We inspect plant rooms and tunnels, and steps and kerbs keep stopping our wheeled carts. Before I put money into a carrier that walks, I want our own people to learn walking on something real. Please design a pair of experimental walking legs with hips, no body and no payload. We need one this year. It has to walk straight ahead on a dry indoor floor, level to 0.2 degrees, and slowly enough that we can freeze it anywhere in a step and it stays up. A step of 100 mm or more in 10 s or less will do.

Make it leg-sized, with the hips 700 to 900 mm above the floor. It must stand upright in the van, so 1.2 m at most, and two of us lift it out, so 22 kg at most. A slack hoist rope always hangs on it, on a standard M8 eye bolt. When someone hits the stop it may sink onto the rope, but no joint may break anything at the end of its travel. The control people need every joint's angle the moment power comes on, and where the weight sits under each foot, lengthwise and sideways.

The control rack exists. It gives 24 V, about 330 W running and 30 A at peak, and its amplifiers give 5 A peak each. The tether ends in D-sub plugs with 4-40 jack screws: two 15-way for motor power, three 25-way for signals and one 9-way for end-of-travel signals. We repair our gear ourselves, often away from the shop, so I want hand tools and few kinds of spares. Aim for €15,000 in parts and workshop time, without the rack.

The designer's answer:

**What the legs must carry**

There is no payload, so the load is the machine itself. The mass budget is 16.5 kg; I size everything for 180 N, which is 18.3 kg. In a slow walk all of it stands on one foot for seconds at a time, so I count it as a static load and keep the motors' peak force as the strength case.

**Six axes, and how to sway without a seventh**

The rack gives 30 A, and each amplifier can draw 5 A. That is six motors. Hip, knee and ankle pitch on each leg use them all. Roll axes at hips and ankles would make ten motors and 50 A, and would add four drives to the price.

Without roll, the weight must still get over the standing foot. Soles that cross the middle plane would do it, but then the feet hit each other as they pass. So each sole stops 8 mm short of that plane, and the heel pads make the machine sway. Each pad is flat at its inner front corner and slopes up from there, 3° outward and 1.5° rearward. When an ankle raises its toe by 1.5°, the foot rocks onto the slope and the machine leans 3°. With the mass centre about 470 mm up, that moves it 470 x tan 3° = 25 mm sideways, some 16 mm inside the pad's edge.

**Leg proportions**

Thigh 400 mm, shin 325 mm and ankle 76 mm above the floor give 801 mm with straight legs, and 794 mm in the normal stance with the knee bent 16°. The height limit leaves room for the hip motors to stand up through the pelvis frame, leaning back. From the hip axis to the top of the eye is 223 mm.

**Screws instead of geared joints**

A 40 W brushed motor gives 0.095 N m. A knee rated at 26 N m would take a 274:1 gearbox on its axis, before losses. One degree of play in such a box at the hip is 801 x tan 1° = 14 mm at the sole. Strain-wave gears cure that, but six of them work against the price aim.

I use a 12 x 2 mm ball screw behind a 3:1 planetary stage. Force is 2π x 0.095 x 3 x 0.9 x 0.9 / 0.002 = 725 N, and speed is 4,000 / 3 x 2 / 60 = 44 mm/s. The levers turn this into joint torque:

- Hip: lever 58 to 84 mm, so at least 42 N m. A 7 kg leg held 35° forward, its mass centre about 0.44 m down, needs 17 N m.
- Knee: lever 38 to 66 mm, so at least 27 N m. With the shin leaning 10°, as in the normal stance, the knee is 56 mm ahead of the ankle. Weight kept 42 mm behind the ankle then needs 180 x 0.098 = 18 N m.
- Ankle: lever 52 to 62 mm, so at least 37 N m. Weight on the toe's very edge needs 180 x 0.197 = 35 N m.

At the longest lever, 44 mm/s still gives 30°/s. At 5 A against 2.3 A running, the screw makes 725 x 5 / 2.3 = 1,580 N, and the structure has to take that.

**Ends of travel**

A 90 Shore A rubber ring sits on each end of the ball nut. One lands on the bearing retainer, the other on an acetal guide bush at the screw's tip. Stops therefore load the screw in line only, and the nut cannot run off. Travel is 55° at the hip, 70° at the knee and 50° at the ankle; buffers meet a few degrees beyond. The ankle's bush has a 19 mm skirt to shorten its stroke.

**Links and joints**

Thigh and shin are 45 mm square 6061-T6 tube with a 2.5 mm wall. The knee drive's pivot is 120 mm behind the thigh's middle, so it bends the tube with at most 1,580 x 120 = 190 N m. On a section modulus of 5,700 mm³ that is 33 MPa. The hip and knee levers would bend a bare 2.5 mm wall locally, so each stands in a 6 mm saddle welded near the tube's corners. I estimate 80 MPa there at 5 A, still to be tested. Beside a weld 6061-T6 yields at only about 105 MPa and can crack from repeated loads well below that, so the fatigue of these welds must be worked out before release.

Each joint is a boss with two 6001 bearings, 31 mm between centres, turning between two cheeks on a fixed 12 mm shaft. The worst bearing takes half of 1,580 + 180 N plus the sideways moment, 180 x 70 / 31 = 406 N: about 1.3 kN against a static rating of some 2.4 kN.

**Knowing angle and weight**

Motor encoders alone need homing. At each joint a toothed belt from a fixed pulley therefore drives a potentiometer at 3:1. The knee's 70° becomes 210° of its 340°. The pulley hangs on the potentiometer's shaft, so this is a heavy-duty type on ball bearings. A vane and a slotted photo sensor mark the ends of each range; a dead sensor reads as a limit.

Three 1 kN load cells carry each foot, one at the toe and two at the heel, 56 mm apart. With all the weight on the heel's inner edge the inner cell bears 180 x 62 / 56 + 90 = 290 N. Doubled for a sudden step, that is 58% of its rating. Bronze leaves take the lengthwise forces past the cells, and stop screws at the heel, set 0.3 mm off the sole, take overload there.

**Making one of it**

One machine pays for no tooling. The pelvis is sawn 25 x 15 mm tube, TIG welded with laser-cut plates. Levers, brackets and foot plates are laser cut, forks and housings milled, pins and bushes turned. Folded sheet is 5052, pins are C45 steel, pivot bushes bronze. Welding moves things, so the seats for joint shafts and trunnions are reamed in line afterwards. There are no covers or gaiters, because it walks on a dry indoor floor. Finger guards over every gap that closes as a joint bends would foul the links and the cables' bows. The screws push with up to 1,580 N, so distance has to keep fingers out of belts and gaps. A waist-high barrier of posts and chain comes with the machine and stands 1.5 m clear of it all round the strip it walks on, farther than anyone can reach over the chain. The stop button is outside, and nobody goes in until it is pressed and the joints have finished sinking.

**Cables**

The six sockets sit on a folded plate on the front rail. Leads run down the legs in snap-open clips with free bows at the joints, at least 30 mm longer than the taut way across the knee. Each leg has 15 latching in-line plugs, so a motor or sensor comes off without cutting a wire.

**Assembly and repair**

Actuators are built on the bench. Feet join shins, shins join thighs, and the legs go into the hanging pelvis; hip and knee actuators, plate and harness follow. An actuator comes out after its two trunnion pins, its clevis pin and its plugs. One spare serves all six places, but the ankle needs its own guide bush.

**Check against the brief**

- Step of 100 mm in 10 s, freezing anywhere: to be tested. I plan 130 mm in about 8.5 s, with the swinging foot up to 17 mm clear.
- Floor level to 0.2°: to be tested. I expect it to cope with 0.3° of cross slope and to fall at 0.6°. That is the price of having no roll axes.
- Hip height: met, 794 mm standing and 801 mm straight.
- Height: met, 1,017 mm standing and 1,024 mm straight.
- Standing upright in the van: missed. Without power its joints sink and its legs can swing, so it needs a van stand that bolts to the four M5 threads in the pelvis frame and holds both shins. The stand's frame, its grip on the shins and its lashing to the van have still to be worked out for hard braking, within the 1.2 m. The model has neither this stand nor the test floor's barrier.
- Mass: met, 16.5 kg budgeted, and even the 18.3 kg I size for is under 22 kg.
- M8 eye: met for the thread, M8 x 13 mm. Its strength isn't shown: the eye as drawn has a ring of 4.5 mm wire and no rated load. A rated standard eye bolt must be specified, and the rope's jerk worked out for it, its block's weld and the top rail.
- Stop and ends of travel: buffers at both ends of every joint; their impact is to be tested. There are no brakes, so a loaded joint sinks, at an estimated 2 to 5° a second.
- Angles at power-on, and weight position both ways: met. How much the leaves disturb the cells' reading is to be tested.
- 24 V and about 330 W: met without margin, 6 x 2.3 A x 24 V = 331 W. Peak is 6 x 5 = 30 A.
- Tether plugs: met, with two 15-way, three 25-way and one 9-way socket, all with 4-40 screwlocks.
- Hand tools and few spares: met for drives, bearings and sensors, though the ankle's guide bush and the hip's pins, caps and limit sensors differ from the rest. Missed for the welded links and pelvis, which need a welder and a reamer. Will you carry ready-made spares of these, five kinds in all, or can such a repair wait for the shop?
- €15,000: not costed; bought parts and workshop hours must be priced before anything is ordered. Six axes, six like drives with brushed motors, and sawn and laser-cut parts serve it.

One more limit: in a deep crouch the shin leans up to 25°, which puts the knee 325 x sin 25° = 137 mm ahead of the ankle. On one leg, with the weight 42 mm behind the ankle, that needs 180 x 0.179 = 32 N m. With the pelvis upright the knee is then bent by up to 60°, where the drive gives 35 N m continuously. That leaves little to spare, so deep crouches are for two legs.

design.py (build123d, millimetres) builds the pieces and their assembly, and ends with product, the parts list, where each made piece names the folder of its shop programs. Its other words: bodies: what moves as one, the first standing still; joins: how the copies of a body hold; joints: a tree, each at 0 in the pose drawn; stops: copies that meet at the end of a range; loops: pins that close a linkage; couples: gears, screws, belts and cables; cables: drawn only; order: each copy with the way it comes from, and how far; show: about six seconds of the product at work; yearly: how many are made in a year; spec: the ratings, loads, sizes and flows of such a product; drives: what moves each axis; balances: it walks, flies, swims or balances. Part 1 of 3:

FILE: design.py
import math

from build123d import *


# ---- Skeleton. Places on a link are (y, z) from its upper axis; the robot faces -y.
LEG_X, THIGH, SHIN, ANKLE_Z = 70, 400, 325, 76
THIGH_LEAN, SHIN_LEAN = -6, 10
RANGES = {"hip": (-35, 20), "knee": (0, 70), "ankle": (-25, 25)}  # from a straight leg
POSE = {"hip": THIGH_LEAN, "knee": SHIN_LEAN - THIGH_LEAN, "ankle": -SHIN_LEAN}
KNEE_TRUNNION, ANKLE_TRUNNION = (120, -178), (-76, -116)
HIP_TRUNNION, HIP_PIN, KNEE_PIN = (83, 10), (44, -213), (54, -38)
ANKLE_PIN = (-60, 60)  # from the floor under the ankle

# ---- Threads: pitch and clearance hole
PITCH = {3: 0.5, 4: 0.7, 5: 0.8, 8: 1.25}
CLEAR = {3: 3.4, 4: 4.5, 5: 5.5}
SUNK_HEAD = {3: 6.72, 4: 9, 5: 11.2}  # ISO 10642
LEAD_IN = 0.3
# Steel rivet nuts with a small countersunk head, for the tubes' thin walls: hole, head, length, depth at which the thread starts
RIVET_NUT = {3: (5, 5.8, 8.5, 4), 5: (7, 7.8, 11.5, 5.5)}

# ---- Pelvis
RAIL_W, RAIL_H, RAIL_R = 25, 15, 1
RAIL_WALL = 2
FRAME_X, FRAME_FRONT, FRAME_REAR, FRAME_Z = 136, -60, 128, 39
DECK_Z, RAIL_X = FRAME_Z + RAIL_H, FRAME_X - RAIL_W / 2
TOP_Y, TOP_Z, POST_SET_IN = -12, 171, 9
POST_RISE, POST_RUN = TOP_Z - DECK_Z, TOP_Y - FRAME_FRONT
POST_LEAN = math.degrees(math.atan2(POST_RUN, POST_RISE))
VENT_D, VENT_X, VENT_END = 3, 8, 7
GUSSET_L, GUSSET_H, GUSSET_T = 57, 27, 3
EYE_BLOCK_L = 30
EYE_BORE, EYE_WIRE, EYE_COLLAR, EYE_SHANK = 21, 4.5, 7, 13
HIP_LUG_R, HIP_TAIL_H = 28, 14
HIP_WINDOW_D, HIP_WINDOW_AT = 36, (41, 8)
PANEL_W, PANEL_H, PANEL_Y, PANEL_FOOT, PANEL_CORNER = 182, 122, -68, 32, (23, 18)
SHEET_T, BEND_R = 3, 3
PANEL_COLUMN, PANEL_ROWS = 57, (102, 69, 35)
PANEL_ROUND_D, PANEL_ROUND_PITCH, PANEL_SMALL_D = 23, 22, 2.5
PANEL_SPARE_D, PANEL_SPARE_AT = 3.5, (50, 10)
PANEL_SCREW_X, SLEEVE_D = 70, 8
PANEL_SCREW_Y = FRAME_FRONT + RAIL_W / 2
# D-sub to IEC 60807: screw centres, flange, shell, rear body and cut-out lengths
DSUB = {9: (25, 30.8, 16.3, 19.3, 20), 15: (33.3, 39.1, 24.7, 27.5, 28.3), 25: (47, 53, 38.4, 41.3, 42)}
DSUB_CUT_H, DSUB_NOTCH, DSUB_FLANGE_T, DSUB_BACK = 11.4, 6.5, 1, 6
LOCK_FLATS, LOCK_H, LOCK_STUD, LOCK_THREAD = 4.75, 6, 5, (2.85, 0.635, 5)  # D-sub screwlock, tapped 4-40 UNC: diameter, pitch, depth
CUTOUTS = [(ways, side * PANEL_COLUMN, PANEL_ROWS[row]) for ways, side, row in
           ((15, -1, 0), (15, 1, 0), (25, -1, 1), (25, 1, 1), (25, 1, 2), (9, 0, 1), (9, 0, 2), (25, -1, 2))]
SOCKETS = CUTOUTS[:6]

# ---- Thigh and shin
TUBE, TUBE_R = 45, 2
TUBE_WALL = 2.5
HALF = TUBE / 2
SPIGOT, SPIGOT_L, SPIGOT_R, SPIGOT_BORE = TUBE - 2 * TUBE_WALL - 0.4, 12, 3, 32
BOSS_NECK, FORK_NECK, FORK_SHOULDER, FORK_THROAT = 20, 60, 44, 27
FORK_BLEND, FORK_SEAM = 4, 1.5
THIGH_TUBE_L, SHIN_TUBE_L = THIGH - BOSS_NECK - FORK_NECK, SHIN - 2 * BOSS_NECK
CHEEK_IN, CHEEK_T = 24, 12
CHEEK_OUT = CHEEK_IN + CHEEK_T
PLATE_T, EAR_R, WINDOW_D = 4, 20, 28
BRACKET_LAP, BRACKET_TOP, BRACKET_FOOT = 4, -150, -290
BRACKET_WAIST = (48, -250)
SHIN_CHEEK_LAP, SHIN_CHEEK_SPAN, SHIN_CHEEK_R, CHEEK_WEB_Y = 18, (-98, -146), 3, -44
EAR_BOSS_D, EAR_BOSS_H, EAR_SPIGOT_D = 32, 5, 26
EAR_OUT = HALF + PLATE_T + EAR_BOSS_H
LEVER_T, LEVER_R, TENON_L, TENON_H, TENON_PLAY = 10, 10, 14, 5, 0.3
LEVER_SADDLE_W, LEVER_SADDLE_L, LEVER_SADDLE_T = 40, 32, 6
# For each lever: its pin; then, upward from the pin, the ends of its base and the middle of its saddle
LEVERS = {"hip": (HIP_PIN, (-22, 2), -10), "knee": (KNEE_PIN, (-4, 18), 8)}
SHIN_PAD, SHIN_PAD_AT = (38, 18, 2), 34

# ---- Joint, along its axis outboard from the middle of the leg
JOINT_BEARING = (12, 28, 8, 17.1)  # 6001: bore, outside, width, inner ring
SEAT_END, SHOULDER_D = 19.5, 24
CIRCLIP_D, CIRCLIP_T, CIRCLIP_GROOVE = 29.4, 1.2, 1.3  # DIN 472
REGISTER_D, FLANGE_D, FLANGE_T, FLANGE_PCD = 16, 36, 3, 26
FLANGE_OUT = CHEEK_OUT + FLANGE_T
END_FLOAT, SHIM_T, SLIP, SHAFT_PILOT, SHAFT_TAIL = 0.05, 0.5, 0.03, 8, 2
HIP_SET_Z, HIP_SET_D, HIP_SET_L = CHEEK_IN + CHEEK_T / 2, 5, 20  # set screws from below hold the hip's cap and trunnion pins
HIP_CAP_T, HIP_CAP_FLAT, HIP_CAP_FLAT_L, HIP_GROOVE_D, HIP_GROOVE_W = 4, 7.3, 7, 10, 5.5
BELT_PITCH, BELT_W, BELT_T, PITCH_LINE, BELT_CENTRES = 5, 9, 1.6, 0.57, 81.5  # HTD 320-5M
BIG_TEETH, SMALL_TEETH, GROOVE_W, GROOVE_DEPTH = 45, 15, 3.2, 2.2
BIG_OD, SMALL_OD = (teeth * BELT_PITCH / math.pi - 2 * PITCH_LINE for teeth in (BIG_TEETH, SMALL_TEETH))
TEETH_IN, TEETH_OUT = 48, 58
DISC_D, DISC_T, DISC_BOSS, DISC_SPIGOT, DISC_BORE, RIM_T = 75, 3, 2, 2, 8, 1.5
DISC_HOLE_D, DISC_HOLE_PCD = 6, 56
PULLEY_HOLES, PULLEY_HOLE_D, PULLEY_HOLE_PCD = 8, 12, 51
SMALL_RIM_D, SMALL_RIM_T, SMALL_HUB_D, SMALL_HUB_END, SMALL_SCREW_Z = 27, 1, 16, 65, 62
POT_SHIFT, POT_FACE = 5, 68  # off the link's middle, so that the belt passes its bracket with 1.9 to spare
POT_OFFSET, POT_LEG = math.sqrt(BELT_CENTRES ** 2 - POT_SHIFT ** 2), HALF + POT_SHIFT
POT_D, POT_L, POT_PILOT_D, POT_FLANGE_T, POT_SHAFT_D, SHAFT_FLAT = 36.5, 18, 33.3, 1.5, 6, 2.5  # servo mount size 15
POT_HOLE_D, POT_TERMINAL_Z, POT_TERMINAL_STEP = POT_PILOT_D + 0.1, 13, 20
POT_BRACKET_H, POT_BRACKET_IN, POT_BRACKET_END, POT_SCREW_PITCH, POT_SLOT_L = 62, -12, 27, 29, 8
CLEAT_PCD, CLEAT_FOOT_D, CLEAT_LIP_D, CLEAT_LIP_T = 42.6, 6, 9, 1.5
CLEAT_PINCH = 0.15  # the foot is so much lower than the flange
VANE_T, VANE_OVERRUN, VANE_FLAG, VANE_NOTCH, VANE_PLAY = 1, 2, 14, 8, 0.2
VANE_R = {"hip": 61, "knee": 31, "ankle": 31}
VANE_AIM = {"hip": -60, "knee": -90, "ankle": 90}  # where the sensor stands on a straight leg
OPTO_X, OPTO_PITCH, OPTO_EAR_T = FLANGE_OUT + VANE_T / 2, 19, 3
TAB_END, TAB_ROOT, TAB_H, TAB_Z, TAB_SCREW_X = 60.5, 16, 20, -68, 10
ANGLE_R, ANGLE_FOOT, ANGLE_W, ANGLE_SCREWS = 38, 25, 16, (47, 57)

# ---- Actuator, along its axis from the trunnion toward the motor
COLUMN, COLUMN_END, BLOCK_W, BLOCK_D, BLOCK_END_D, BLOCK_H = 28, -22, 42, 32, 24, 20
MOTOR_FACE, MOTOR_FLANGE, HEAD_T, MOTOR_PITCH, MOTOR_PILOT_D = 80, 42, 6, 34, 22
MOTOR_D, MOTOR_FLANGE_T, MOTOR_L, BRUSH_L, ENCODER_L = 40, 3, 46, 15, 44
BRUSH_Z = MOTOR_L + BRUSH_L / 2
KEY_HOLE_D, KEY_HOLES = 10, (41, 65)
SCREW_BEARING = (8, 22, 7, 12.5)  # 708A, a matched pair
THRUST_Z, THRUST_SHOULDER_D, THRUST_SHOULDER_L = 7, 19.5, 2
THRUST_END = THRUST_Z + 2 * SCREW_BEARING[2]
RETAINER_D, RETAINER_L, RETAINER_BORE, RETAINER_TAP, FINE = 24, 8, 14, 10, 1
SPANNER_D, SPANNER_PCD, SPANNER_DEPTH = 2.5, 18.5, 3
SCREW_D, SCREW_LEAD, SCREW_END, DRIVE_D = 12, 2, -145, 6
TIP_D, GUIDE_L, GUIDE_PLAY, TIP_TAP, TIP_WASHER = 8, 8, 0.1, 12, (15, 1.2)
SCREW_TIP = SCREW_END - GUIDE_L - GUIDE_PLAY
GUIDE_SKIRT = {"hip": 0, "knee": 0, "ankle": 19}  # shortens the stroke
BUFFER_D, BUFFER_BORE, BUFFER_L = 20, 12.5, 6
LOCKNUT_THREAD = 11
COUPLING_D, COUPLING_Z, COUPLING_L, COUPLING_HUB = 20, 38, 30, 10  # jaw coupling size 9
COUPLING_SCREWS = (COUPLING_Z + COUPLING_HUB / 2, COUPLING_Z + COUPLING_L - COUPLING_HUB / 2)
NUT_D, NUT_L, NUT_RECESS, NUT_NOSE_D, NUT_NOSE_L, NUT_TAP = 30, 20, 4, 22, 10, 12
NUT_SPANNER_PCD, NUT_GROOVE_W, NUT_GROOVE_DEPTH = 25, 4, 1
PUSH_L, PUSH_HEAD_D, PUSH_HEAD_L, PUSH_TAPER, PUSH_D = 168, 36, 46, 8, 30
PUSH_BORE_END = 26
NUT_SEAT = PUSH_L - NUT_RECESS - NUT_L
NUT_SCREW_Z = NUT_SEAT + NUT_L / 2
# From trunnion to pin, when a buffer lands on the retainer or on the guide bush. The joints then stand at
# -38.6 and 23.8 (hip), -4.5 and 76.1 (knee), -31.5 and 29 degrees (ankle), and the screws take thrust only
SHORTEST = NUT_SEAT + NUT_L + BUFFER_L - COLUMN_END
LONGEST = {kind: NUT_SEAT - NUT_NOSE_L - BUFFER_L - SCREW_END - skirt for kind, skirt in GUIDE_SKIRT.items()}
CLEVIS_W, CLEVIS_GAP, CLEVIS_R, CLEVIS_THROAT = 20, 12, 10, 14
PIN_D, PIN_HEAD_D, PIN_HEAD_T, PIN_TIP = 8, 18, 3, 2
PIN_PLAY = 0.06  # a bush closes by 0.025 as it is pressed in
CLIP_D, CLIP_T = 6, 0.7  # DIN 6799
BUSH_D, BUSH_PRESS, BUSH_L, BUSH_FLANGE_D, BUSH_FLANGE_T = 10, 0.04, 9, 14, 1
TRUNNION_FLANGE_D, TRUNNION_PCD, TRUNNION_REGISTER_D = 26, 19, 12
TRUNNION_FLOAT = 0.5  # takes up the welded ears' scatter; the clevis locates the actuator sideways
TRUNNION_SHOULDER, TRUNNION_TIP = BLOCK_W / 2 + BUSH_FLANGE_T + TRUNNION_FLOAT, 13

# ---- Foot, from the floor under the ankle
TOE_Y, HEEL_Y, SOLE_HALF, SOLE_INNER, SOLE_T, SOLE_R = -197, 76, 45, 62, 4, 2
TOE_BAR, HEEL_BAR, PAD_T, PAD_W, PAD_L = 22, 51, 8, 24, 18
SOLE_TOP = PAD_T + SOLE_T
# The heel pad slopes up, outward and rearward, from a crest that runs from the heel's inner edge to the toe's glide. A foot that raises its toe
# by HEEL_TOE_UP rocks onto that slope; the robot then leans by HEEL_LEAN, and its centre of mass stands 16 inside the pad's inner edge
HEEL_LEAN, HEEL_TOE_UP, CREST_Y, HEEL_PAD_W, HEEL_PAD_HOLE_D = 3, 1.5, 38, 80, 10
GLIDE_W, GLIDE_L, GLIDE_PITCH, SPARE_HOLE_D = 10, 28, 10, 3
GLIDE_RAMP, GLIDE_RISE, GLIDE_R, GLIDE_NOSE_R = 30, 5, 6, 2
GLIDE_X, GLIDE_Y = SOLE_HALF - GLIDE_W / 2, TOE_Y + GLIDE_L / 2
CELL_W, CELL_H, CELL_T, CELL_LAND = 34, 26, 12, 14
TOE_CELL_Y = TOE_Y + TOE_BAR / 2
# Two 1 kN heel cells, 56 apart, take a step's roll moment; the toe cell rocks on a cushion. With all 180 N on the heel's inner edge the inner cell
# bears 290 N and the outer is pulled with 110 N; twice that, put on suddenly, is 58% of the rating
HEEL_CELL_X, HEEL_CELL_Y = 28, HEEL_Y - CELL_W / 2
BRIDGE_L, BRIDGE_W, BRIDGE_SCREW_X = 88, 28, 14
# Beside each heel cell a stop screw, set by feeler gauge, lands on the sole: at 1.5 times the cell's travel of 0.2, sooner if the sole flexes
STOP_X, STOP_GAP, STOP_L = 38, 0.3, 40
LOW_HEAD_D, LOW_HEAD_T, SOLE_SCREW_L = 8, 1.5, 8
CUSHION_T, TOE_SHOULDER_D, TOE_THREAD = 1, 5, 5
BEAM_W, BEAM_Z, BEAM_TOP, BEAM_OVERHANG, BEAM_STEP = 40, 22, 46, 8, 9
BEAM_NOSE_W, BEAM_NOSE_L, BEAM_RIDGE_W, BEAM_RIDGE_H, BEAM_RIDGE_END = 30, 10, 20, 1, -26
BEAM_POCKET_W, BEAM_POCKET_Y, BEAM_POCKET_R, BEAM_WEB = 34, (-173, -22), 6.5, 5
ANKLE_BASE_T, ANKLE_SADDLE, ANKLE_SCREW_PITCH = 6, 6, (24, 26)
FOOT_LEVER_L, FOOT_LEVER_LAND, FOOT_LEVER_PITCH = 44, 5, 22
LEAF_X, LEAF_W, LEAF_T, LEAF_Y = 35, 16, 0.5, (-141, 27)
CLAMP_W, CLAMP_L, CLAMP_T, CLAMP_PITCH = 18, 26, 5, 14
POST_NOSE, POST_SCREW, BAR_T, BAR_SCREW_X = 18, 24, 8, 10

# ---- In-line connectors on 3 mm pitch, keyed and latched: width by the number of ways, mated length, height, depth of the mouth
PLUG_W, PLUG_L, PLUG_H, PLUG_MOUTH = {2: 7, 4: 10}, 24, 8, 6

LOW = (Align.CENTER, Align.CENTER, Align.MIN)
HIGH = (Align.CENTER, Align.CENTER, Align.MAX)


# ================================================================ features used by many pieces
def spun(points):
    """A half section (r, z), ready to revolve about Z."""
    with BuildSketch(Plane.XZ) as section:
        Polygon(*points, align=None)
    return section.sketch


def hull(points, *circles):
    """The taut outline round some corners and some circles (x, y, r), all given anticlockwise."""
    nodes = [(*p, 0) for p in points] + list(circles)
    spans = []
    for (ax, ay, ar), (bx, by, br) in zip(nodes, nodes[1:] + nodes[:1]):
        out = math.atan2(by - ay, bx - ax) - math.acos((ar - br) / math.hypot(bx - ax, by - ay))
        spans.append([(x + r * math.cos(out), y + r * math.sin(out)) for x, y, r in ((ax, ay, ar), (bx, by, br))])
    with BuildSketch() as outline:
        with BuildLine():
            for k, (a, b) in enumerate(spans):
                edge = Line(a, b)
                if nodes[(k + 1) % len(nodes)][2]:
                    TangentArc(b, spans[(k + 1) % len(nodes)][0], tangent=edge % 1)
        make_face()
    return outline.sketch


def round_about(pcd, count, start=0, centre=(0, 0)):
    turns = [math.radians(start + 360 * k / count) for k in range(count)]
    return [(centre[0] + pcd / 2 * math.cos(a), centre[1] + pcd / 2 * math.sin(a)) for a in turns]


def grid(across, along):
    return [(i * across / 2, j * along / 2) for i in (-1, 1) for j in (-1, 1)]


FLANGE_HOLES = round_about(FLANGE_PCD, 4, 45)
TRUNNION_HOLES = round_about(TRUNNION_PCD, 3, 90)
CLEAT_HOLES = round_about(CLEAT_PCD, 3, 60)
MOTOR_HOLES = grid(MOTOR_PITCH, MOTOR_PITCH)
ANKLE_HOLES = grid(*ANKLE_SCREW_PITCH)
CLAMP_HOLES = [(0, -CLAMP_PITCH / 2), (0, CLAMP_PITCH / 2)]


def drill_point(d):
    return d / 2 / math.tan(math.radians(59))


def blind_tap(d, depth):
    """A tapped hole down from z = 0, with its core hole three pitches deeper."""
    core, floor = (d - PITCH[d]) / 2, -depth - 3 * PITCH[d]
    return [(0, 0), (d / 2, 0), (d / 2, -depth), (core, -depth), (core, floor), (0, floor - drill_point(2 * core))]


def turned(points):
    with BuildPart() as part:
        revolve(spun(points), Axis.Z)
    return part.part


def ring(bore, outside, z0, z1, edge=LEAD_IN):
    """The half section of a plain ring with its outer edges broken."""
    r, R = bore / 2, outside / 2
    return [(r, z0), (R - edge, z0), (R, z0 + edge), (R, z1 - edge), (R - edge, z1), (r, z1)]


def box_section(w, h, wall, r):
    with BuildSketch() as section:
        RectangleRounded(w, h, r)
        Rectangle(w - 2 * wall, h - 2 * wall, mode=Mode.SUBTRACT)
    return section.sketch


def reamed(d, z0, z1):
    """A reamed hole with a lead-in at each mouth."""
    r = d / 2
    return turned([(0, z0), (r + LEAD_IN, z0), (r, z0 + LEAD_IN), (r, z1 - LEAD_IN), (r + LEAD_IN, z1), (0, z1)])


def rivet_nut_seat(d, depth):
    """The half section of a rivet nut's countersunk hole, down from z = 0."""
    body, head = RIVET_NUT[d][0] / 2, RIVET_NUT[d][1] / 2
    return [(0, 0), (head, 0), (body, body - head), (body, -depth), (0, -depth)]


def flat_piece(outline, thickness, holes=(), seats=()):
    """A plate on z = 0 with through holes, each given as (diameter, places), and reamed seats as (diameter, place)."""
    with BuildPart() as part:
        extrude(outline, thickness, dir=(0, 0, 1))
        for d, places in holes:
            with Locations(*places):
                Hole(d / 2)
        for d, place in seats:
            with Locations(place):
                add(reamed(d, 0, thickness), mode=Mode.SUBTRACT)
    return part.part


def rounded(w, h, r, centre=(0, 0)):
    with BuildSketch() as outline:
        with Locations(centre):
            RectangleRounded(w, h, r)
    return outline.sketch


# ================================================================ pelvis
RAIL_LENGTHS = {
    "front": 2 * FRAME_X, "top": 2 * FRAME_X, "main": 2 * (FRAME_X - RAIL_W), "side": FRAME_REAR - FRAME_FRONT - RAIL_W,
    "rear": 2 * (LEG_X - CHEEK_IN), "tie": FRAME_X - RAIL_W - LEG_X - CHEEK_IN, "post": TOP_Z + RAIL_H - DECK_Z}


def make_rail(which):
    """A length of the frame's tube, along Z about its middle."""
    with BuildPart() as part:
        extrude(box_section(RAIL_W, RAIL_H, RAIL_WALL, RAIL_R), RAIL_LENGTHS[which] / 2, both=True)
    return part.part


# Four screws close the rivet nuts, under the front rail and in the top rail's face, by which the frame is bolted to a bench stand
STAND_HOLES = {which: [Plane(origin=(x, y, end * RAIL_X), z_dir=(x, y, 0)) for end in (1, -1)] for which, x, y in (("front", 0, -RAIL_H / 2), ("top", -RAIL_W / 2, 0))}


def make_top_rail():
    with BuildPart() as part:
        add(make_rail("top"))
        with Locations(*STAND_HOLES["top"]):
            add(turned(rivet_nut_seat(5, RAIL_WALL)), mode=Mode.SUBTRACT)
    return part.part


MAIN_VENT = Plane.YZ.offset(RAIL_W / 2)


def make_main_rail():
    """The side rails close both its ends; a vent in the middle of its rear face lets the air out as it is welded shut"""
    with BuildPart() as part:
        add(make_rail("main"))
        with Locations(MAIN_VENT):
            Hole(VENT_D / 2, RAIL_WALL)
    return part.part


def make_front_rail():
    with BuildPart() as part:
        add(make_rail("front"))
        with Locations(Plane.XZ.offset(-RAIL_H / 2)):
            Cylinder(CLEAR[5] / 2, RAIL_H, align=LOW, mode=Mode.SUBTRACT)
        with Locations(Plane.XZ.offset(RAIL_H / 2)):
            Cylinder(SLEEVE_D / 2, RAIL_WALL, align=HIGH, mode=Mode.SUBTRACT)
        with Locations(*[Plane(origin=(0, RAIL_H / 2, z), z_dir=(0, 1, 0)) for z in (-PANEL_SCREW_X, PANEL_SCREW_X)]):
            add(turned(rivet_nut_seat(3, RAIL_WALL)), mode=Mode.SUBTRACT)
        with Locations(*STAND_HOLES["front"]):
            add(turned(rivet_nut_seat(5, RAIL_WALL)), mode=Mode.SUBTRACT)
    return part.part


def sleeve_profile():
    return ring(CLEAR[5], SLEEVE_D - 0.1, 0, RAIL_H - RAIL_WALL)


def make_rail_sleeve():
    """Keeps the plate's bolt from crushing the front rail"""
    return turned(sleeve_profile())


POST_L = math.hypot(POST_RUN, POST_RISE)
POST_VENTS = [Plane(origin=(face * VENT_X, face * RAIL_H / 2, end * (POST_L / 2 - VENT_END) + face * RAIL_H / 2 * POST_RUN / POST_RISE), z_dir=(0, face, 0))
              for face in (-1, 1) for end in (-1, 1)]


def make_front_post():
    """Mitred at both ends, so that it leans back; its vents let the air out as it is welded shut. Turned end for end, it serves the other side."""
    with BuildPart() as part:
        extrude(box_section(RAIL_W, RAIL_H, RAIL_WALL, RAIL_R), POST_L, both=True)
        for end, keep in ((-1, Keep.TOP), (1, Keep.BOTTOM)):
            split(bisect_by=Plane(origin=(0, 0, end * POST_L / 2), z_dir=(0, -POST_RUN, POST_RISE)), keep=keep)
        with Locations(*POST_VENTS):
            Hole(VENT_D / 2, RAIL_WALL)
    return part.part


def make_gusset():
    return flat_piece(rounded(GUSSET_L, GUSSET_H, 2), GUSSET_T)


def make_eye_block():
    with BuildPart() as part:
        Box(RAIL_W, EYE_BLOCK_L, RAIL_H, align=HIGH)
        Hole(8 / 2)
    return part.part


def hip_plate_outline():
    corners = [(FRAME_REAR, FRAME_Z - HIP_TAIL_H), (FRAME_REAR, FRAME_Z), (-HIP_LUG_R, FRAME_Z)]
    with BuildSketch() as outline:
        add(hull(corners, (0, 0, HIP_LUG_R), (*HIP_TRUNNION, HIP_LUG_R)))
        with Locations(HIP_WINDOW_AT):
            Circle(HIP_WINDOW_D / 2, mode=Mode.SUBTRACT)
    return outline.sketch


HIP_SEATS = [(REGISTER_D, (0, 0)), (TRUNNION_REGISTER_D, HIP_TRUNNION)]


def hip_side(holes, locked):
    """Carries the hip shaft and the hip actuator's trunnion; a set screw's thread runs up into each locked seat."""
    with BuildPart() as part:
        add(flat_piece(hip_plate_outline(), CHEEK_T, holes, HIP_SEATS))
        with Locations(*[Plane(origin=(*place, CHEEK_T / 2), z_dir=(0, -1, 0)) for _, place in locked]):
            Cylinder(HIP_SET_D / 2, HIP_LUG_R + 1, align=LOW, mode=Mode.SUBTRACT)
    return part.part


def make_hip_plate():
    return hip_side([(4, FLANGE_HOLES)], HIP_SEATS[1:])


def make_inner_hip_plate():
    """No screw is driven from the gap between the two."""
    return hip_side([], HIP_SEATS)


def d_shape(length, height, r):
    """The 10 degree trapezoid of a D-sub, wide side up."""
    lean = height * math.tan(math.radians(10))
    with BuildSketch() as shape:
        Polygon((-length / 2 + lean, -height / 2), (length / 2 - lean, -height / 2), (length / 2, height / 2), (-length / 2, height / 2), align=None)
        fillet(shape.vertices(), r)
    return shape.sketch


def dsub_screws(cutouts):
    return [(x + side * DSUB[ways][0] / 2, y) for ways, x, y in cutouts for side in (-1, 1)]


def panel_outline(bottom):
    """The connector plate's face, from the height bottom up."""
    half, (cut_w, cut_h) = PANEL_W / 2, PANEL_CORNER
    with BuildSketch() as outline:
        Polygon((-half, bottom), (half, bottom), (half, PANEL_H - cut_h), (half - cut_w, PANEL_H), (cut_w - half, PANEL_H), (-half, PANEL_H - cut_h), align=None)
        for ways, x, y in CUTOUTS:
            with Locations((x, y)):
                add(d_shape(DSUB[ways][4] + 0.6, DSUB_CUT_H, 2), mode=Mode.SUBTRACT)
                with Locations((0, -DSUB_NOTCH), (0, DSUB_NOTCH)):
                    Circle(PANEL_SMALL_D / 2, mode=Mode.SUBTRACT)
        with Locations((0, PANEL_ROWS[0])):
            Circle(PANEL_ROUND_D / 2, mode=Mode.SUBTRACT)
            with GridLocations(PANEL_ROUND_PITCH, PANEL_ROUND_PITCH, 2, 2):
                Circle(PANEL_SMALL_D / 2, mode=Mode.SUBTRACT)
        with Locations(*[(side * PANEL_SPARE_AT[0], PANEL_SPARE_AT[1]) for side in (-1, 1)]):
            Circle(PANEL_SPARE_D / 2, mode=Mode.SUBTRACT)
    return outline.sketch


def angle_section(leg_a, leg_b):
    """Bent sheet with its outer corner at the origin and its legs along +x and +y."""
    with BuildSketch() as section:
        Polygon((0, 0), (leg_a, 0), (leg_a, SHEET_T), (SHEET_T, SHEET_T), (SHEET_T, leg_b), (0, leg_b), align=None)
        for corner, r in ((SHEET_T, BEND_R), (0, BEND_R + SHEET_T)):
            fillet(section.vertices().sort_by_distance((corner, corner, 0))[0], r)
    return section.sketch


PANEL_FOOT_HOLES = [(-PANEL_SCREW_X, CLEAR[3]), (0, CLEAR[5]), (PANEL_SCREW_X, CLEAR[3])]


def make_connector_plate():
    bend = BEND_R + SHEET_T
    with BuildPart() as part:
        extrude(Plane.YZ * angle_section(bend + 1, PANEL_FOOT), PANEL_W / 2, both=True)
        extrude(panel_outline(bend), SHEET_T)
        with Locations(*dsub_screws(CUTOUTS)):
            Cylinder(3 / 2, SHEET_T, align=LOW, mode=Mode.SUBTRACT)
        for x, d in PANEL_FOOT_HOLES:
            with Locations(Plane.XZ * Pos(x, PANEL_SCREW_Y - PANEL_Y)):
                Cylinder(d / 2, SHEET_T, align=HIGH, mode=Mode.SUBTRACT)
    return part.part


# ================================================================ thigh and shin
def wall_holes(tube_holes):
    """Each (direction of the wall, across, along, thread) as the plane of a rivet nut's head and its thread."""
    return [(Plane(origin=Vector(*way) * HALF + Vector(across, 0, z), z_dir=way), d) for way, across, z, d in tube_holes]


POT_SCREWS = (POT_OFFSET - POT_SCREW_PITCH / 2, POT_OFFSET + POT_SCREW_PITCH / 2)
THIGH_HOLES = wall_holes([((0, -1, 0), 0, -r, 5) for r in POT_SCREWS] + [((0, 1, 0), x, TAB_Z, 3) for x in (-TAB_SCREW_X, TAB_SCREW_X)])
SHIN_HOLES = wall_holes([(way, 0, end * (SHIN / 2 - r), d) for way, places, d in (((0, 1, 0), POT_SCREWS, 5), ((-1, 0, 0), ANGLE_SCREWS, 3))
                         for r in places for end in (-1, 1)])


def leg_tube(top, length, holes):
    with BuildPart() as part:
        extrude(Plane.XY.offset(top) * box_section(TUBE, TUBE, TUBE_WALL, TUBE_R), -length)
        for mouth, d in holes:
            with Locations(mouth):
                add(turned(rivet_nut_seat(d, TUBE_WALL)), mode=Mode.SUBTRACT)
    return part.part


def make_thigh_tube():
    return leg_tube(-BOSS_NECK, THIGH_TUBE_L, THIGH_HOLES)


def make_shin_tube():
    """Alike at both ends: upside down it serves the other leg."""
    return leg_tube(SHIN_TUBE_L / 2, SHIN_TUBE_L, SHIN_HOLES)


def nose(reach):
    """A link's round end about the axis, with straight flanks out to y = reach."""
    with BuildSketch() as outline:
        with BuildLine():
            ThreePointArc((-HALF, 0), (0, -math.copysign(HALF, reach)), (HALF, 0))
            Polyline((HALF, 0), (HALF, reach), (-HALF, reach), (-HALF, 0))
        make_face()
    return outline.sketch


def spigot_section():
    with BuildSketch() as section:
        RectangleRounded(SPIGOT, SPIGOT, SPIGOT_R)
        Circle(SPIGOT_BORE / 2, mode=Mode.SUBTRACT)
    return section.sketch


def make_bearing_boss():
    """Plugs a tube's end and holds a joint's two bearings."""
    seat, groove = JOINT_BEARING[1] / 2, CIRCLIP_D / 2
    bore = [(0, -HALF), (seat + LEAD_IN, -HALF), (seat, LEAD_IN - HALF), (seat, -SEAT_END - CIRCLIP_GROOVE), (groove, -SEAT_END - CIRCLIP_GROOVE),
            (groove, -SEAT_END), (seat, -SEAT_END), (seat, SEAT_END), (SHOULDER_D / 2, SEAT_END), (SHOULDER_D / 2, HALF), (0, HALF)]
    with BuildPart() as part:
        extrude(nose(-BOSS_NECK), HALF, both=True)
        extrude(Plane.XZ.offset(BOSS_NECK) * spigot_section(), SPIGOT_L)
        revolve(spun(bore), Axis.Z, mode=Mode.SUBTRACT)
    return part.part


def fork(reach, throat):
    """Two cheeks about the axis, bridged from throat to reach, with the joint's register and flange threads."""
    with BuildPart() as part:
        extrude(nose(reach), CHEEK_OUT, both=True)
        extrude(nose(throat), CHEEK_IN, both=True, mode=Mode.SUBTRACT)
        add(reamed(REGISTER_D, -CHEEK_OUT, CHEEK_OUT), mode=Mode.SUBTRACT)
        with Locations(*FLANGE_HOLES):
            Hole(4 / 2)
    return part.part


def make_knee_fork():
    """Its shoulders blend into the neck, whose rim is bevelled for the weld."""
    with BuildPart() as part:
        add(fork(FORK_SHOULDER, FORK_THROAT))
        with Locations((0, (FORK_SHOULDER + FORK_NECK) / 2)):
            Box(TUBE, FORK_NECK - FORK_SHOULDER, TUBE)
        fillet(part.edges().filter_by(Axis.X).group_by(Axis.Y)[-2].filter_by_position(Axis.Z, -HALF, HALF), FORK_BLEND)
        chamfer(part.edges().group_by(Axis.Y)[-1], FORK_SEAM)
        extrude(Plane.XZ.offset(-FORK_NECK) * spigot_section(), -SPIGOT_L)
        with Locations(Plane.XZ.offset(-FORK_NECK)):
            Cylinder(SPIGOT_BORE / 2, FORK_NECK - FORK_THROAT - PLATE_T, align=LOW, mode=Mode.SUBTRACT)
    return part.part


def make_thigh_bracket():
    """Carries the knee actuator's trunnion; the hip actuator's pin goes in through its window."""
    with BuildSketch() as outline:
        add(hull([(HALF + 10, BRACKET_TOP), (BRACKET_LAP, BRACKET_TOP), (BRACKET_LAP, BRACKET_FOOT), (HALF + 4, BRACKET_FOOT), BRACKET_WAIST], (*KNEE_TRUNNION, EAR_R)))
        with Locations(HIP_PIN):
            Circle(WINDOW_D / 2, mode=Mode.SUBTRACT)
    return flat_piece(outline.sketch, PLATE_T, [(EAR_SPIGOT_D + 0.2, [KNEE_TRUNNION])])


def make_shin_cheek():
    (top, bottom), (y, z) = SHIN_CHEEK_SPAN, ANKLE_TRUNNION
    with BuildSketch() as outline:
        Polygon((SHIN_CHEEK_LAP, bottom), (SHIN_CHEEK_LAP, top), (y - EAR_R, z + EAR_R), (y - EAR_R, z - EAR_R), align=None)
        fillet(outline.vertices().group_by(Axis.X)[0], SHIN_CHEEK_R)
    return flat_piece(outline.sketch, PLATE_T, [(EAR_SPIGOT_D + 0.2, [ANKLE_TRUNNION])])


def make_cheek_web():
    """Ties the shin's two cheeks together behind the actuator."""
    with BuildSketch() as outline:
        Rectangle(TUBE, 2 * EAR_R - 2)
    return flat_piece(outline.sketch, PLATE_T)


def ear_boss_profile():
    bore, spigot, boss, shoulder = TRUNNION_REGISTER_D / 2, EAR_SPIGOT_D / 2, EAR_BOSS_D / 2, HALF + PLATE_T
    return [(bore, HALF), (spigot - LEAD_IN, HALF), (spigot, HALF + LEAD_IN), (spigot, shoulder), (boss, shoulder),
            (boss, EAR_OUT - LEAD_IN), (boss - LEAD_IN, EAR_OUT), (bore + LEAD_IN, EAR_OUT), (bore, EAR_OUT - LEAD_IN)]


def drilled(points, d, places, z0, z1):
    """A turned piece with a ring of holes from z0 to z1."""
    with BuildPart() as part:
        revolve(spun(points), Axis.Z)
        with Locations(*[(x, y, z0) for x, y in places]):
            Cylinder(d / 2, z1 - z0, align=LOW, mode=Mode.SUBTRACT)
    return part.part


def make_trunnion_boss():
    return drilled(ear_boss_profile(), 3, TRUNNION_HOLES, HALF, EAR_OUT)


def lever_outline(joint):
    pin, (bottom, top), middle = LEVERS[joint]
    root = HALF + LEVER_SADDLE_T - pin[0]
    with BuildSketch() as outline:
        add(hull([(root, top), (root, bottom)], (0, 0, LEVER_R)))
        with Locations((root, middle)):
            Rectangle(TENON_H, TENON_L, align=(Align.MAX, Align.CENTER))
    return outline.sketch


def make_lever(joint):
    """Stands by its tenon in the saddle, and is welded all round; its origin is the pin."""
    return flat_piece(lever_outline(joint), LEVER_T, seats=[(BUSH_D, (0, 0))])


def make_lever_saddle():
    """Welded along the tube's corners, it takes the lever's moment into the side walls: at most 80 MPa at 5 A"""
    with BuildSketch() as outline:
        RectangleRounded(LEVER_SADDLE_W, LEVER_SADDLE_L, 3)
        Rectangle(LEVER_T + TENON_PLAY, TENON_L + TENON_PLAY, mode=Mode.SUBTRACT)
    return flat_piece(outline.sketch, LEVER_SADDLE_T)


def make_shin_pad():
    """A rubber guard behind the ankle's push tube, which stays clear of it over the whole range."""
    return flat_piece(rounded(*SHIN_PAD[:2], 1), SHIN_PAD[2])


# ================================================================ joint
def joint_shaft_profile():
    journal, register, flange = (JOINT_BEARING[0] - 0.01) / 2, (REGISTER_D - SLIP) / 2, FLANGE_D / 2
    tip, shoulder, end = -FLANGE_OUT - SHAFT_TAIL, SEAT_END + END_FLOAT, FLANGE_OUT + SHAFT_PILOT
    return [(0, tip), (journal - 1, tip), (journal, tip + 1), (journal, shoulder), (register - LEAD_IN, shoulder), (register, shoulder + LEAD_IN),
            (register, CHEEK_OUT), (flange, CHEEK_OUT), (flange, FLANGE_OUT), (register, FLANGE_OUT), (register, end - 0.5), (register - 0.5, end), (0, end)]


def make_joint_shaft():
    return drilled(joint_shaft_profile(), CLEAR[4], FLANGE_HOLES, CHEEK_OUT, FLANGE_OUT)


def shaft_cap_profile():
    bore, register, flange, tip = JOINT_BEARING[0] / 2, (REGISTER_D - SLIP) / 2, FLANGE_D / 2, SEAT_END + END_FLOAT
    return [(bore, tip + LEAD_IN), (bore + LEAD_IN, tip), (register - LEAD_IN, tip), (register, tip + LEAD_IN), (register, CHEEK_OUT + SHIM_T),
            (flange, CHEEK_OUT + SHIM_T), (flange, FLANGE_OUT), (bore, FLANGE_OUT)]


def make_shaft_cap():
    return drilled(shaft_cap_profile(), CLEAR[4], FLANGE_HOLES, CHEEK_OUT, FLANGE_OUT)


HIP_CAP_FACE, HIP_VANE_HOLES = FLANGE_OUT + VANE_T, round_about(FLANGE_PCD, 2)


def hip_cap_profile():
    bore, register, flange, tip, end = JOINT_BEARING[0] / 2, (REGISTER_D - SLIP) / 2, FLANGE_D / 2, SEAT_END + END_FLOAT, HIP_CAP_FACE + HIP_CAP_T
    return [(bore, tip + LEAD_IN), (bore + LEAD_IN, tip), (register - LEAD_IN, tip), (register, tip + LEAD_IN), (register, HIP_CAP_FACE),
            (flange, HIP_CAP_FACE), (flange, end - LEAD_IN), (flange - LEAD_IN, end), (bore, end)]


def make_hip_cap():
    """Slid up to the bearing, so it needs no shim. The set screw on its flat locks it there and clocks the vane"""
    with BuildPart() as part:
        add(drilled(hip_cap_profile(), 3, HIP_VANE_HOLES, HIP_CAP_FACE, HIP_CAP_FACE + HIP_CAP_T))
        with Locations((0, -HIP_CAP_FLAT, HIP_SET_Z)):
            Box(REGISTER_D, 1, HIP_CAP_FLAT_L, align=(Align.CENTER, Align.MAX, Align.CENTER), mode=Mode.SUBTRACT)
    return part.part


def make_cap_shim():
    """Sets the joint's end float: its thickness, 0.5 as drawn, is chosen to suit the fork as welded"""
    with BuildSketch() as outline:
        Circle(FLANGE_D / 2)
    return flat_piece(outline.sketch, SHIM_T, [(REGISTER_D + 0.4, [(0, 0)]), (CLEAR[4], FLANGE_HOLES)])


def spacer_profile():
    half = SEAT_END - JOINT_BEARING[2]
    return ring(SHOULDER_D, JOINT_BEARING[1] - 0.1, -half, half)


def make_bearing_spacer():
    return turned(spacer_profile())


def groove_centre(outside):
    return outside / 2 - GROOVE_DEPTH + GROOVE_W / 2


def grooves(outside, teeth):
    """Round-bottomed grooves for a 5M belt; their flanks are parallel"""
    with BuildSketch(Plane.XY.offset(TEETH_IN)) as cuts:
        with PolarLocations(groove_centre(outside) + GROOVE_W / 2, teeth):
            SlotCenterToCenter(GROOVE_W, GROOVE_W)
    return cuts.sketch


PULLEY_WINDOWS = round_about(PULLEY_HOLE_PCD, PULLEY_HOLES)


def joint_pulley_profile():
    bore, hub, rim, rim_z = REGISTER_D / 2, FLANGE_D / 2, DISC_D / 2, TEETH_IN - RIM_T
    return [(bore, FLANGE_OUT + LEAD_IN), (bore + LEAD_IN, FLANGE_OUT), (hub, FLANGE_OUT), (hub, rim_z), (rim, rim_z), (rim, TEETH_IN),
            (BIG_OD / 2, TEETH_IN), (BIG_OD / 2, TEETH_OUT), (bore, TEETH_OUT)]


def make_joint_pulley():
    with BuildPart() as part:
        revolve(spun(joint_pulley_profile()), Axis.Z)
        extrude(grooves(BIG_OD, BIG_TEETH), TEETH_OUT - TEETH_IN, mode=Mode.SUBTRACT)
        for d, places in ((CLEAR[4], FLANGE_HOLES), (PULLEY_HOLE_D, PULLEY_WINDOWS)):
            with Locations(*[(x, y, TEETH_OUT) for x, y in places]):
                Hole(d / 2, TEETH_OUT - FLANGE_OUT)
    return part.part


DISC_OUT, DISC_HOLES = TEETH_OUT + DISC_T + DISC_BOSS, round_about(DISC_HOLE_PCD, 2, 90)


def disc_profile():
    bore, spigot, rim, boss, face = DISC_BORE / 2, (REGISTER_D - 0.1) / 2, DISC_D / 2, FLANGE_D / 2, TEETH_OUT + DISC_T
    return [(bore, TEETH_OUT - DISC_SPIGOT), (spigot - LEAD_IN, TEETH_OUT - DISC_SPIGOT), (spigot, TEETH_OUT - DISC_SPIGOT + LEAD_IN), (spigot, TEETH_OUT),
            (rim, TEETH_OUT), (rim, face - 0.5), (rim - 0.5, face), (boss + DISC_BOSS, face), (boss, DISC_OUT), (bore, DISC_OUT)]


def make_pulley_disc():
    with BuildPart() as part:
        add(drilled(disc_profile(), CLEAR[4], FLANGE_HOLES, TEETH_OUT, DISC_OUT))
        with Locations(*DISC_HOLES):
            Hole(DISC_HOLE_D / 2)
    return part.part


def sensor_pulley_profile():
    bore, rim, hub, rim_end = POT_SHAFT_D / 2, SMALL_RIM_D / 2, SMALL_HUB_D / 2, TEETH_OUT + SMALL_RIM_T
    return [(bore, TEETH_IN), (SMALL_OD / 2, TEETH_IN), (SMALL_OD / 2, TEETH_OUT), (rim, TEETH_OUT), (rim, rim_end), (hub, rim_end),
            (hub, SMALL_HUB_END - LEAD_IN), (hub - LEAD_IN, SMALL_HUB_END), (bore, SMALL_HUB_END)]


def make_sensor_pulley():
    with BuildPart() as part:
        revolve(spun(sensor_pulley_profile()), Axis.Z)
        extrude(grooves(SMALL_OD, SMALL_TEETH), TEETH_OUT - TEETH_IN, mode=Mode.SUBTRACT)
        with Locations(Plane.YZ * Pos(0, SMALL_SCREW_Z)):
            Cylinder(3 / 2, SMALL_HUB_D, align=LOW, mode=Mode.SUBTRACT)
    return part.part


def make_sensor_bracket():
    """Its slots set the belt just taut, 5 N a span at the joint's tightest angle, for the pulley hangs on the potentiometer's shaft. Z is that axis."""
    corner = Plane(origin=(POT_LEG + SHEET_T, 0, POT_FACE), x_dir=(-1, 0, 0), z_dir=(0, -1, 0))
    with BuildPart() as part:
        extrude(corner * angle_section(POT_LEG + SHEET_T + POT_BRACKET_END, POT_FACE - POT_BRACKET_IN), POT_BRACKET_H / 2, both=True)
        with BuildSketch(Plane.YZ.offset(POT_LEG)):
            with GridLocations(POT_SCREW_PITCH, 0, 2, 1):
                SlotOverall(POT_SLOT_L, CLEAR[5])
        extrude(amount=SHEET_T, mode=Mode.SUBTRACT)
        with Locations((0, 0, POT_FACE)):
            Hole(POT_HOLE_D / 2, SHEET_T)
            with Locations(*CLEAT_HOLES):
                Hole(3 / 2, SHEET_T)
    return part.part


def cleat_profile():
    bore, foot, lip, top = CLEAR[3] / 2, CLEAT_FOOT_D / 2, CLEAT_LIP_D / 2, POT_FLANGE_T + CLEAT_LIP_T
    return [(bore, CLEAT_PINCH), (foot, CLEAT_PINCH), (foot, POT_FLANGE_T), (lip, POT_FLANGE_T), (lip, top), (bore, top)]


def make_sensor_cleat():
    """Its foot stays off the bracket, so that the screw pulls the lip down on the potentiometer's servo flange."""
    return turned(cleat_profile())


def sector(radius, first, last):
    with BuildSketch() as outline:
        with BuildLine():
            rim = CenterArc((0, 0), radius, first, last - first)
            Polyline(rim @ 1, (0, 0), rim @ 0)
        make_face()
    return outline.sketch


def make_vane(joint):
    """Its notch lets the limit sensor's light pass over the joint's range; just beyond each end a flag darkens it, up to the buffer and further."""
    way = -1 if joint == "ankle" else 1
    first, last = sorted(VANE_AIM[joint] + way * angle for angle in RANGES[joint])
    first, last = first - VANE_OVERRUN, last + VANE_OVERRUN
    bore, thread_d, holes = (REGISTER_D, 3, HIP_VANE_HOLES) if joint == "hip" else (JOINT_BEARING[0], 4, FLANGE_HOLES)
    with BuildSketch() as outline:
        Circle(FLANGE_D / 2)
        add(sector(VANE_R[joint] - VANE_NOTCH, first, last))
        add(sector(VANE_R[joint], first - VANE_FLAG, first))
        add(sector(VANE_R[joint], last, last + VANE_FLAG))
    return flat_piece(outline.sketch, VANE_T, [(bore + VANE_PLAY, [(0, 0)]), (thread_d + VANE_PLAY, holes)])


OPTO_HOLES = (OPTO_X - OPTO_PITCH / 2, OPTO_X + OPTO_PITCH / 2)


def make_hip_tab():
    outline = rounded(TAB_END + TAB_ROOT, TAB_H, 1, ((TAB_END - TAB_ROOT) / 2, 0))
    return flat_piece(outline, SHEET_T, [(CLEAR[3], [(-TAB_SCREW_X, 0), (TAB_SCREW_X, 0)]), (3, [(x, 0) for x in OPTO_HOLES])])


def make_sensor_angle():
    """Stock angle; X runs inboard from the shin's side, Y away from the joint."""
    leg = TAB_END - HALF
    with BuildPart() as part:
        with BuildSketch():
            Polygon((0, 0), (leg, 0), (leg, SHEET_T), (SHEET_T, SHEET_T), (SHEET_T, ANGLE_FOOT), (0, ANGLE_FOOT), align=None)
        extrude(amount=ANGLE_W / 2, both=True)
        with Locations(*[Plane.XZ * Pos(x - HALF, 0) for x in OPTO_HOLES]):
            Cylinder(3 / 2, SHEET_T, align=HIGH, mode=Mode.SUBTRACT)
        with Locations(*[Plane.YZ * Pos(r - ANGLE_R, 0) for r in ANGLE_SCREWS]):
            Cylinder(CLEAR[3] / 2, SHEET_T, align=LOW, mode=Mode.SUBTRACT)
    return part.part


# ================================================================ actuator
def block_outline():
    """The trunnion block, bowed at front and back."""
    x, y = BLOCK_W / 2, BLOCK_END_D / 2
    with BuildSketch() as outline:
        with BuildLine():
            for side in (-1, 1):
                ThreePointArc((-side * x, side * y), (0, side * BLOCK_D / 2), (side * x, side * y))
                Line((side * x, y), (side * x, -y))
        make_face()
    return outline.sketch

def make_actuator_housing():
    seat, core, thread = SCREW_BEARING[1] / 2, (RETAINER_D - FINE) / 2, RETAINER_D / 2
    neck, room = THRUST_SHOULDER_D / 2, MOTOR_PILOT_D / 2
    bore = [(0, COLUMN_END), (thread, COLUMN_END), (thread, COLUMN_END + RETAINER_TAP), (core, COLUMN_END + RETAINER_TAP), (core, THRUST_Z - 1), (seat, THRUST_Z - 1),
            (seat, THRUST_END), (neck, THRUST_END), (neck, THRUST_END + THRUST_SHOULDER_L), (room, THRUST_END + THRUST_SHOULDER_L),
            (room, MOTOR_FACE - LEAD_IN), (room + LEAD_IN, MOTOR_FACE), (0, MOTOR_FACE)]
    with BuildPart() as part:
        with Locations((0, 0, MOTOR_FACE)):
            Box(MOTOR_FLANGE, MOTOR_FLANGE, HEAD_T, align=HIGH)
            Box(COLUMN, COLUMN, MOTOR_FACE, align=HIGH)
            with Locations(*MOTOR_HOLES):
                Hole(3 / 2, HEAD_T)
        extrude(block_outline(), BLOCK_H / 2, both=True)
        Cylinder(COLUMN / 2, -COLUMN_END, align=HIGH)
        revolve(spun(bore), Axis.Z, mode=Mode.SUBTRACT)
        with Locations(Plane.YZ):
            add(reamed(BUSH_D, -BLOCK_W / 2, BLOCK_W / 2), mode=Mode.SUBTRACT)
        with Locations(*[Plane.XZ * Pos(0, z) for z in KEY_HOLES]):
            Cylinder(KEY_HOLE_D / 2, COLUMN / 2, align=LOW, mode=Mode.SUBTRACT)
    return part.part


SPANNER_HOLES = round_about(SPANNER_PCD, 2)


def retainer_profile():
    bore, thread, sleeve, step = RETAINER_BORE / 2, RETAINER_D / 2, (SCREW_BEARING[1] - 0.2) / 2, COLUMN_END + RETAINER_L
    return [(bore, COLUMN_END), (thread, COLUMN_END), (thread, step - LEAD_IN), (thread - LEAD_IN, step), (sleeve, step),
            (sleeve, THRUST_Z - LEAD_IN), (sleeve - LEAD_IN, THRUST_Z), (bore, THRUST_Z)]


def make_bearing_retainer():
    """Clamps the outer rings of the screw's bearings; a pin spanner turns it."""
    r = SPANNER_D / 2
    with BuildPart() as part:
        revolve(spun(retainer_profile()), Axis.Z)
        with Locations(*[(x, y, COLUMN_END) for x, y in SPANNER_HOLES]):
            add(turned([(0, 0), (r, 0), (r, SPANNER_DEPTH), (0, SPANNER_DEPTH + drill_point(SPANNER_D))]), mode=Mode.SUBTRACT)
    return part.part


def push_tube_outside():
    head, tube, neck = PUSH_HEAD_D / 2, PUSH_D / 2, PUSH_L - PUSH_HEAD_L
    return [(tube, -CLEVIS_R), (tube, neck - PUSH_TAPER), (head, neck), (head, PUSH_L - 0.5), (head - 0.5, PUSH_L)]


def clevis_outline():
    with BuildSketch() as outline:
        Circle(CLEVIS_R)
        Rectangle(2 * CLEVIS_R, CLEVIS_THROAT, align=(Align.CENTER, Align.MIN))
    return outline.sketch


def make_push_tube():
    """Its origin is the clevis pin."""
    seat, thread, core = NUT_D / 2, NUT_NOSE_D / 2, (NUT_NOSE_D - FINE) / 2
    inside = [(seat + 0.5, PUSH_L), (seat, PUSH_L - 0.5), (seat, NUT_SEAT), (thread, NUT_SEAT), (thread, NUT_SEAT - NUT_TAP), (core, NUT_SEAT - NUT_TAP),
              (core, PUSH_BORE_END), (0, PUSH_BORE_END - drill_point(2 * core))]
    with BuildPart() as part:
        revolve(spun([(0, CLEVIS_THROAT), (PUSH_D / 2, CLEVIS_THROAT), *push_tube_outside()[1:], *inside]), Axis.Z)
        extrude(Plane.YZ * clevis_outline(), CLEVIS_W / 2, both=True)
        extrude(Plane.YZ * clevis_outline(), CLEVIS_GAP / 2, both=True, mode=Mode.SUBTRACT)
        with Locations(Plane.YZ):
            add(reamed(PIN_D, -CLEVIS_W / 2, CLEVIS_W / 2), mode=Mode.SUBTRACT)
        with Locations(Plane.XZ * Pos(0, NUT_SCREW_Z)):
            Cylinder(3 / 2, PUSH_HEAD_D, align=HIGH, mode=Mode.SUBTRACT)
    return part.part


def guide_bush_profile(skirt):
    bore, outside, wide = (TIP_D + GUIDE_PLAY) / 2, (NUT_NOSE_D - FINE) / 2 - GUIDE_PLAY, BUFFER_BORE / 2
    profile = ring(2 * bore, 2 * outside, SCREW_END - GUIDE_L, SCREW_END + skirt, 0.5)
    return [*profile[:-1], (wide, SCREW_END + skirt), (wide, SCREW_END), (bore, SCREW_END)] if skirt else profile


def make_guide_bush(joint):
    """Runs on the screw's tip and in the push tube's bore: it takes side loads off the ball nut, and ends the stroke outward"""
    return turned(guide_bush_profile(GUIDE_SKIRT[joint]))


def make_stroke_buffer():
    """90 Shore A, one on each end of the ball nut"""
    with BuildSketch() as outline:
        Circle(BUFFER_D / 2)
    return flat_piece(outline.sketch, BUFFER_L, [(BUFFER_BORE, [(0, 0)])])


def trunnion_profile(seat, head):
    """seat: how far outboard its head bears."""
    journal, register, flange = (PIN_D - PIN_PLAY) / 2, (TRUNNION_REGISTER_D - SLIP) / 2, head / 2
    return [(0, TRUNNION_TIP), (journal - 0.5, TRUNNION_TIP), (journal, TRUNNION_TIP + 0.5), (journal, TRUNNION_SHOULDER), (register - LEAD_IN, TRUNNION_SHOULDER),
            (register, TRUNNION_SHOULDER + LEAD_IN), (register, seat), (flange, seat), (flange, seat + FLANGE_T - LEAD_IN), (flange - LEAD_IN, seat + FLANGE_T), (0, seat + FLANGE_T)]


def make_trunnion_pin():
    return drilled(trunnion_profile(EAR_OUT, TRUNNION_FLANGE_D), CLEAR[3], TRUNNION_HOLES, EAR_OUT, EAR_OUT + FLANGE_T)


def make_hip_trunnion_pin():
    """The hip plate's set screw bears in its groove"""
    with BuildPart() as part:
        revolve(spun(trunnion_profile(CHEEK_OUT, PIN_HEAD_D)), Axis.Z)
        revolve(spun(ring(HIP_GROOVE_D, PIN_HEAD_D, HIP_SET_Z - HIP_GROOVE_W / 2, HIP_SET_Z + HIP_GROOVE_W / 2)), Axis.Z, mode=Mode.SUBTRACT)
    return part.part


CLIP_Z = -CLEVIS_W / 2 - 0.2


def clevis_pin_profile():
    pin, head, groove, seat = (PIN_D - PIN_PLAY) / 2, PIN_HEAD_D / 2, CLIP_D / 2, CLEVIS_W / 2
    land = CLIP_Z - CLIP_T - 0.05
    return [(0, land - PIN_TIP), (pin - 0.5, land - PIN_TIP), (pin, land - PIN_TIP + 0.5), (pin, land), (groove, land), (groove, CLIP_Z), (pin, CLIP_Z),
            (pin, seat), (head, seat), (head, seat + PIN_HEAD_T - 0.5), (head - 0.5, seat + PIN_HEAD_T), (0, seat + PIN_HEAD_T)]


def make_clevis_pin():
    return turned(clevis_pin_profile())


def trunnion_bush_profile():
    bore, outside, flange, seat = PIN_D / 2, (BUSH_D + BUSH_PRESS) / 2, BUSH_FLANGE_D / 2, BLOCK_W / 2
    return [(bore, seat - BUSH_L), (outside - LEAD_IN, seat - BUSH_L), (outside, seat - BUSH_L + LEAD_IN), (outside, seat), (flange, seat),
            (flange, seat + BUSH_FLANGE_T), (bore, seat + BUSH_FLANGE_T)]


def make_trunnion_bush():
    return turned(trunnion_bush_profile())


def lever_bush_profile():
    """It stands out of its lever, so that the clevis bears sideways on bronze."""
    half = CLEVIS_GAP / 2 - 0.1
    return ring(PIN_D, BUSH_D + BUSH_PRESS, -half, half)


def make_lever_bush():
    return turned(lever_bush_profile())


# ================================================================ foot
POST_HOLES = [*CLAMP_HOLES, (0, -POST_SCREW)]
SOLE_THREADS = [(side * LEAF_X, LEAF_Y[0] + y) for side in (-1, 1) for _, y in POST_HOLES]
TOE_CELL, HEEL_CELLS = (0, TOE_CELL_Y), [(side * HEEL_CELL_X, HEEL_CELL_Y) for side in (-1, 1)]
GLIDE_HOLES = [(GLIDE_X, GLIDE_Y + end * GLIDE_PITCH / 2) for end in (-1, 1)]
SPARE_HOLES = [(GLIDE_W / 2 - SOLE_INNER, y + end * GLIDE_PITCH / 2) for y in (TOE_CELL_Y, HEEL_Y - HEEL_BAR / 2) for end in (-1, 1)]


def make_sole_plate():
    """Toe and heel bars reach in toward the other foot and pass it with 16 to spare. Turned over, it serves the other foot."""
    with BuildSketch() as outline:
        Polygon((-SOLE_INNER, TOE_Y), (SOLE_HALF, TOE_Y), (SOLE_HALF, HEEL_Y), (-SOLE_INNER, HEEL_Y), (-SOLE_INNER, HEEL_Y - HEEL_BAR),
                (-SOLE_HALF, HEEL_Y - HEEL_BAR), (-SOLE_HALF, TOE_Y + TOE_BAR), (-SOLE_INNER, TOE_Y + TOE_BAR), align=None)
        fillet(outline.vertices(), SOLE_R)
    return flat_piece(outline.sketch, SOLE_T, [(CLEAR[TOE_SHOULDER_D], [TOE_CELL]), (CLEAR[4], HEEL_CELLS), (4, SOLE_THREADS), (CLEAR[3], GLIDE_HOLES), (SPARE_HOLE_D, SPARE_HOLES)])


def make_sole_pad():
    """Grips under the inner end of the toe bar, 73 away from the glide."""
    return flat_piece(rounded(PAD_W, PAD_L, SOLE_R), PAD_T)


def heel_pad_outline(side):
    """Its hole clears the inner cell's screw."""
    with BuildSketch() as outline:
        add(rounded(HEEL_PAD_W, HEEL_BAR, SOLE_R, (HEEL_PAD_W / 2 - SOLE_INNER, HEEL_Y - HEEL_BAR / 2)))
        with Locations(HEEL_CELLS[0]):
            Circle(HEEL_PAD_HOLE_D / 2, mode=Mode.SUBTRACT)
        if side < 0:
            mirror(about=Plane.YZ, mode=Mode.REPLACE)
    return outline.sketch


def heel_slope(side):
    """Through the crest, rising outward and rearward."""
    outward, rearward = (math.tan(math.radians(angle)) for angle in (HEEL_LEAN, HEEL_TOE_UP))
    return Plane(origin=(-side * SOLE_INNER, CREST_Y, 0), x_dir=(1, 0, side * outward), z_dir=(-side * outward, -rearward, 1))


def make_heel_pad(side):
    """90 Shore A. On two feet the robot stands on its flat front corner; on one foot, on its slope"""
    with BuildPart() as part:
        extrude(heel_pad_outline(side), PAD_T, dir=(0, 0, 1))
        split(bisect_by=heel_slope(side), keep=Keep.TOP)
    return part.part


def glide_outline():
    half, run = GLIDE_L / 2, GLIDE_RISE / math.tan(math.radians(GLIDE_RAMP))
    with BuildSketch() as outline:
        Polygon((run - half, 0), (half - run, 0), (half, GLIDE_RISE), (half, PAD_T), (-half, PAD_T), (-half, GLIDE_RISE), align=None)
        feet, noses, _ = outline.vertices().group_by(Axis.Y)
        fillet(feet, GLIDE_R)
        fillet(noses, GLIDE_NOSE_R)
    return outline.sketch
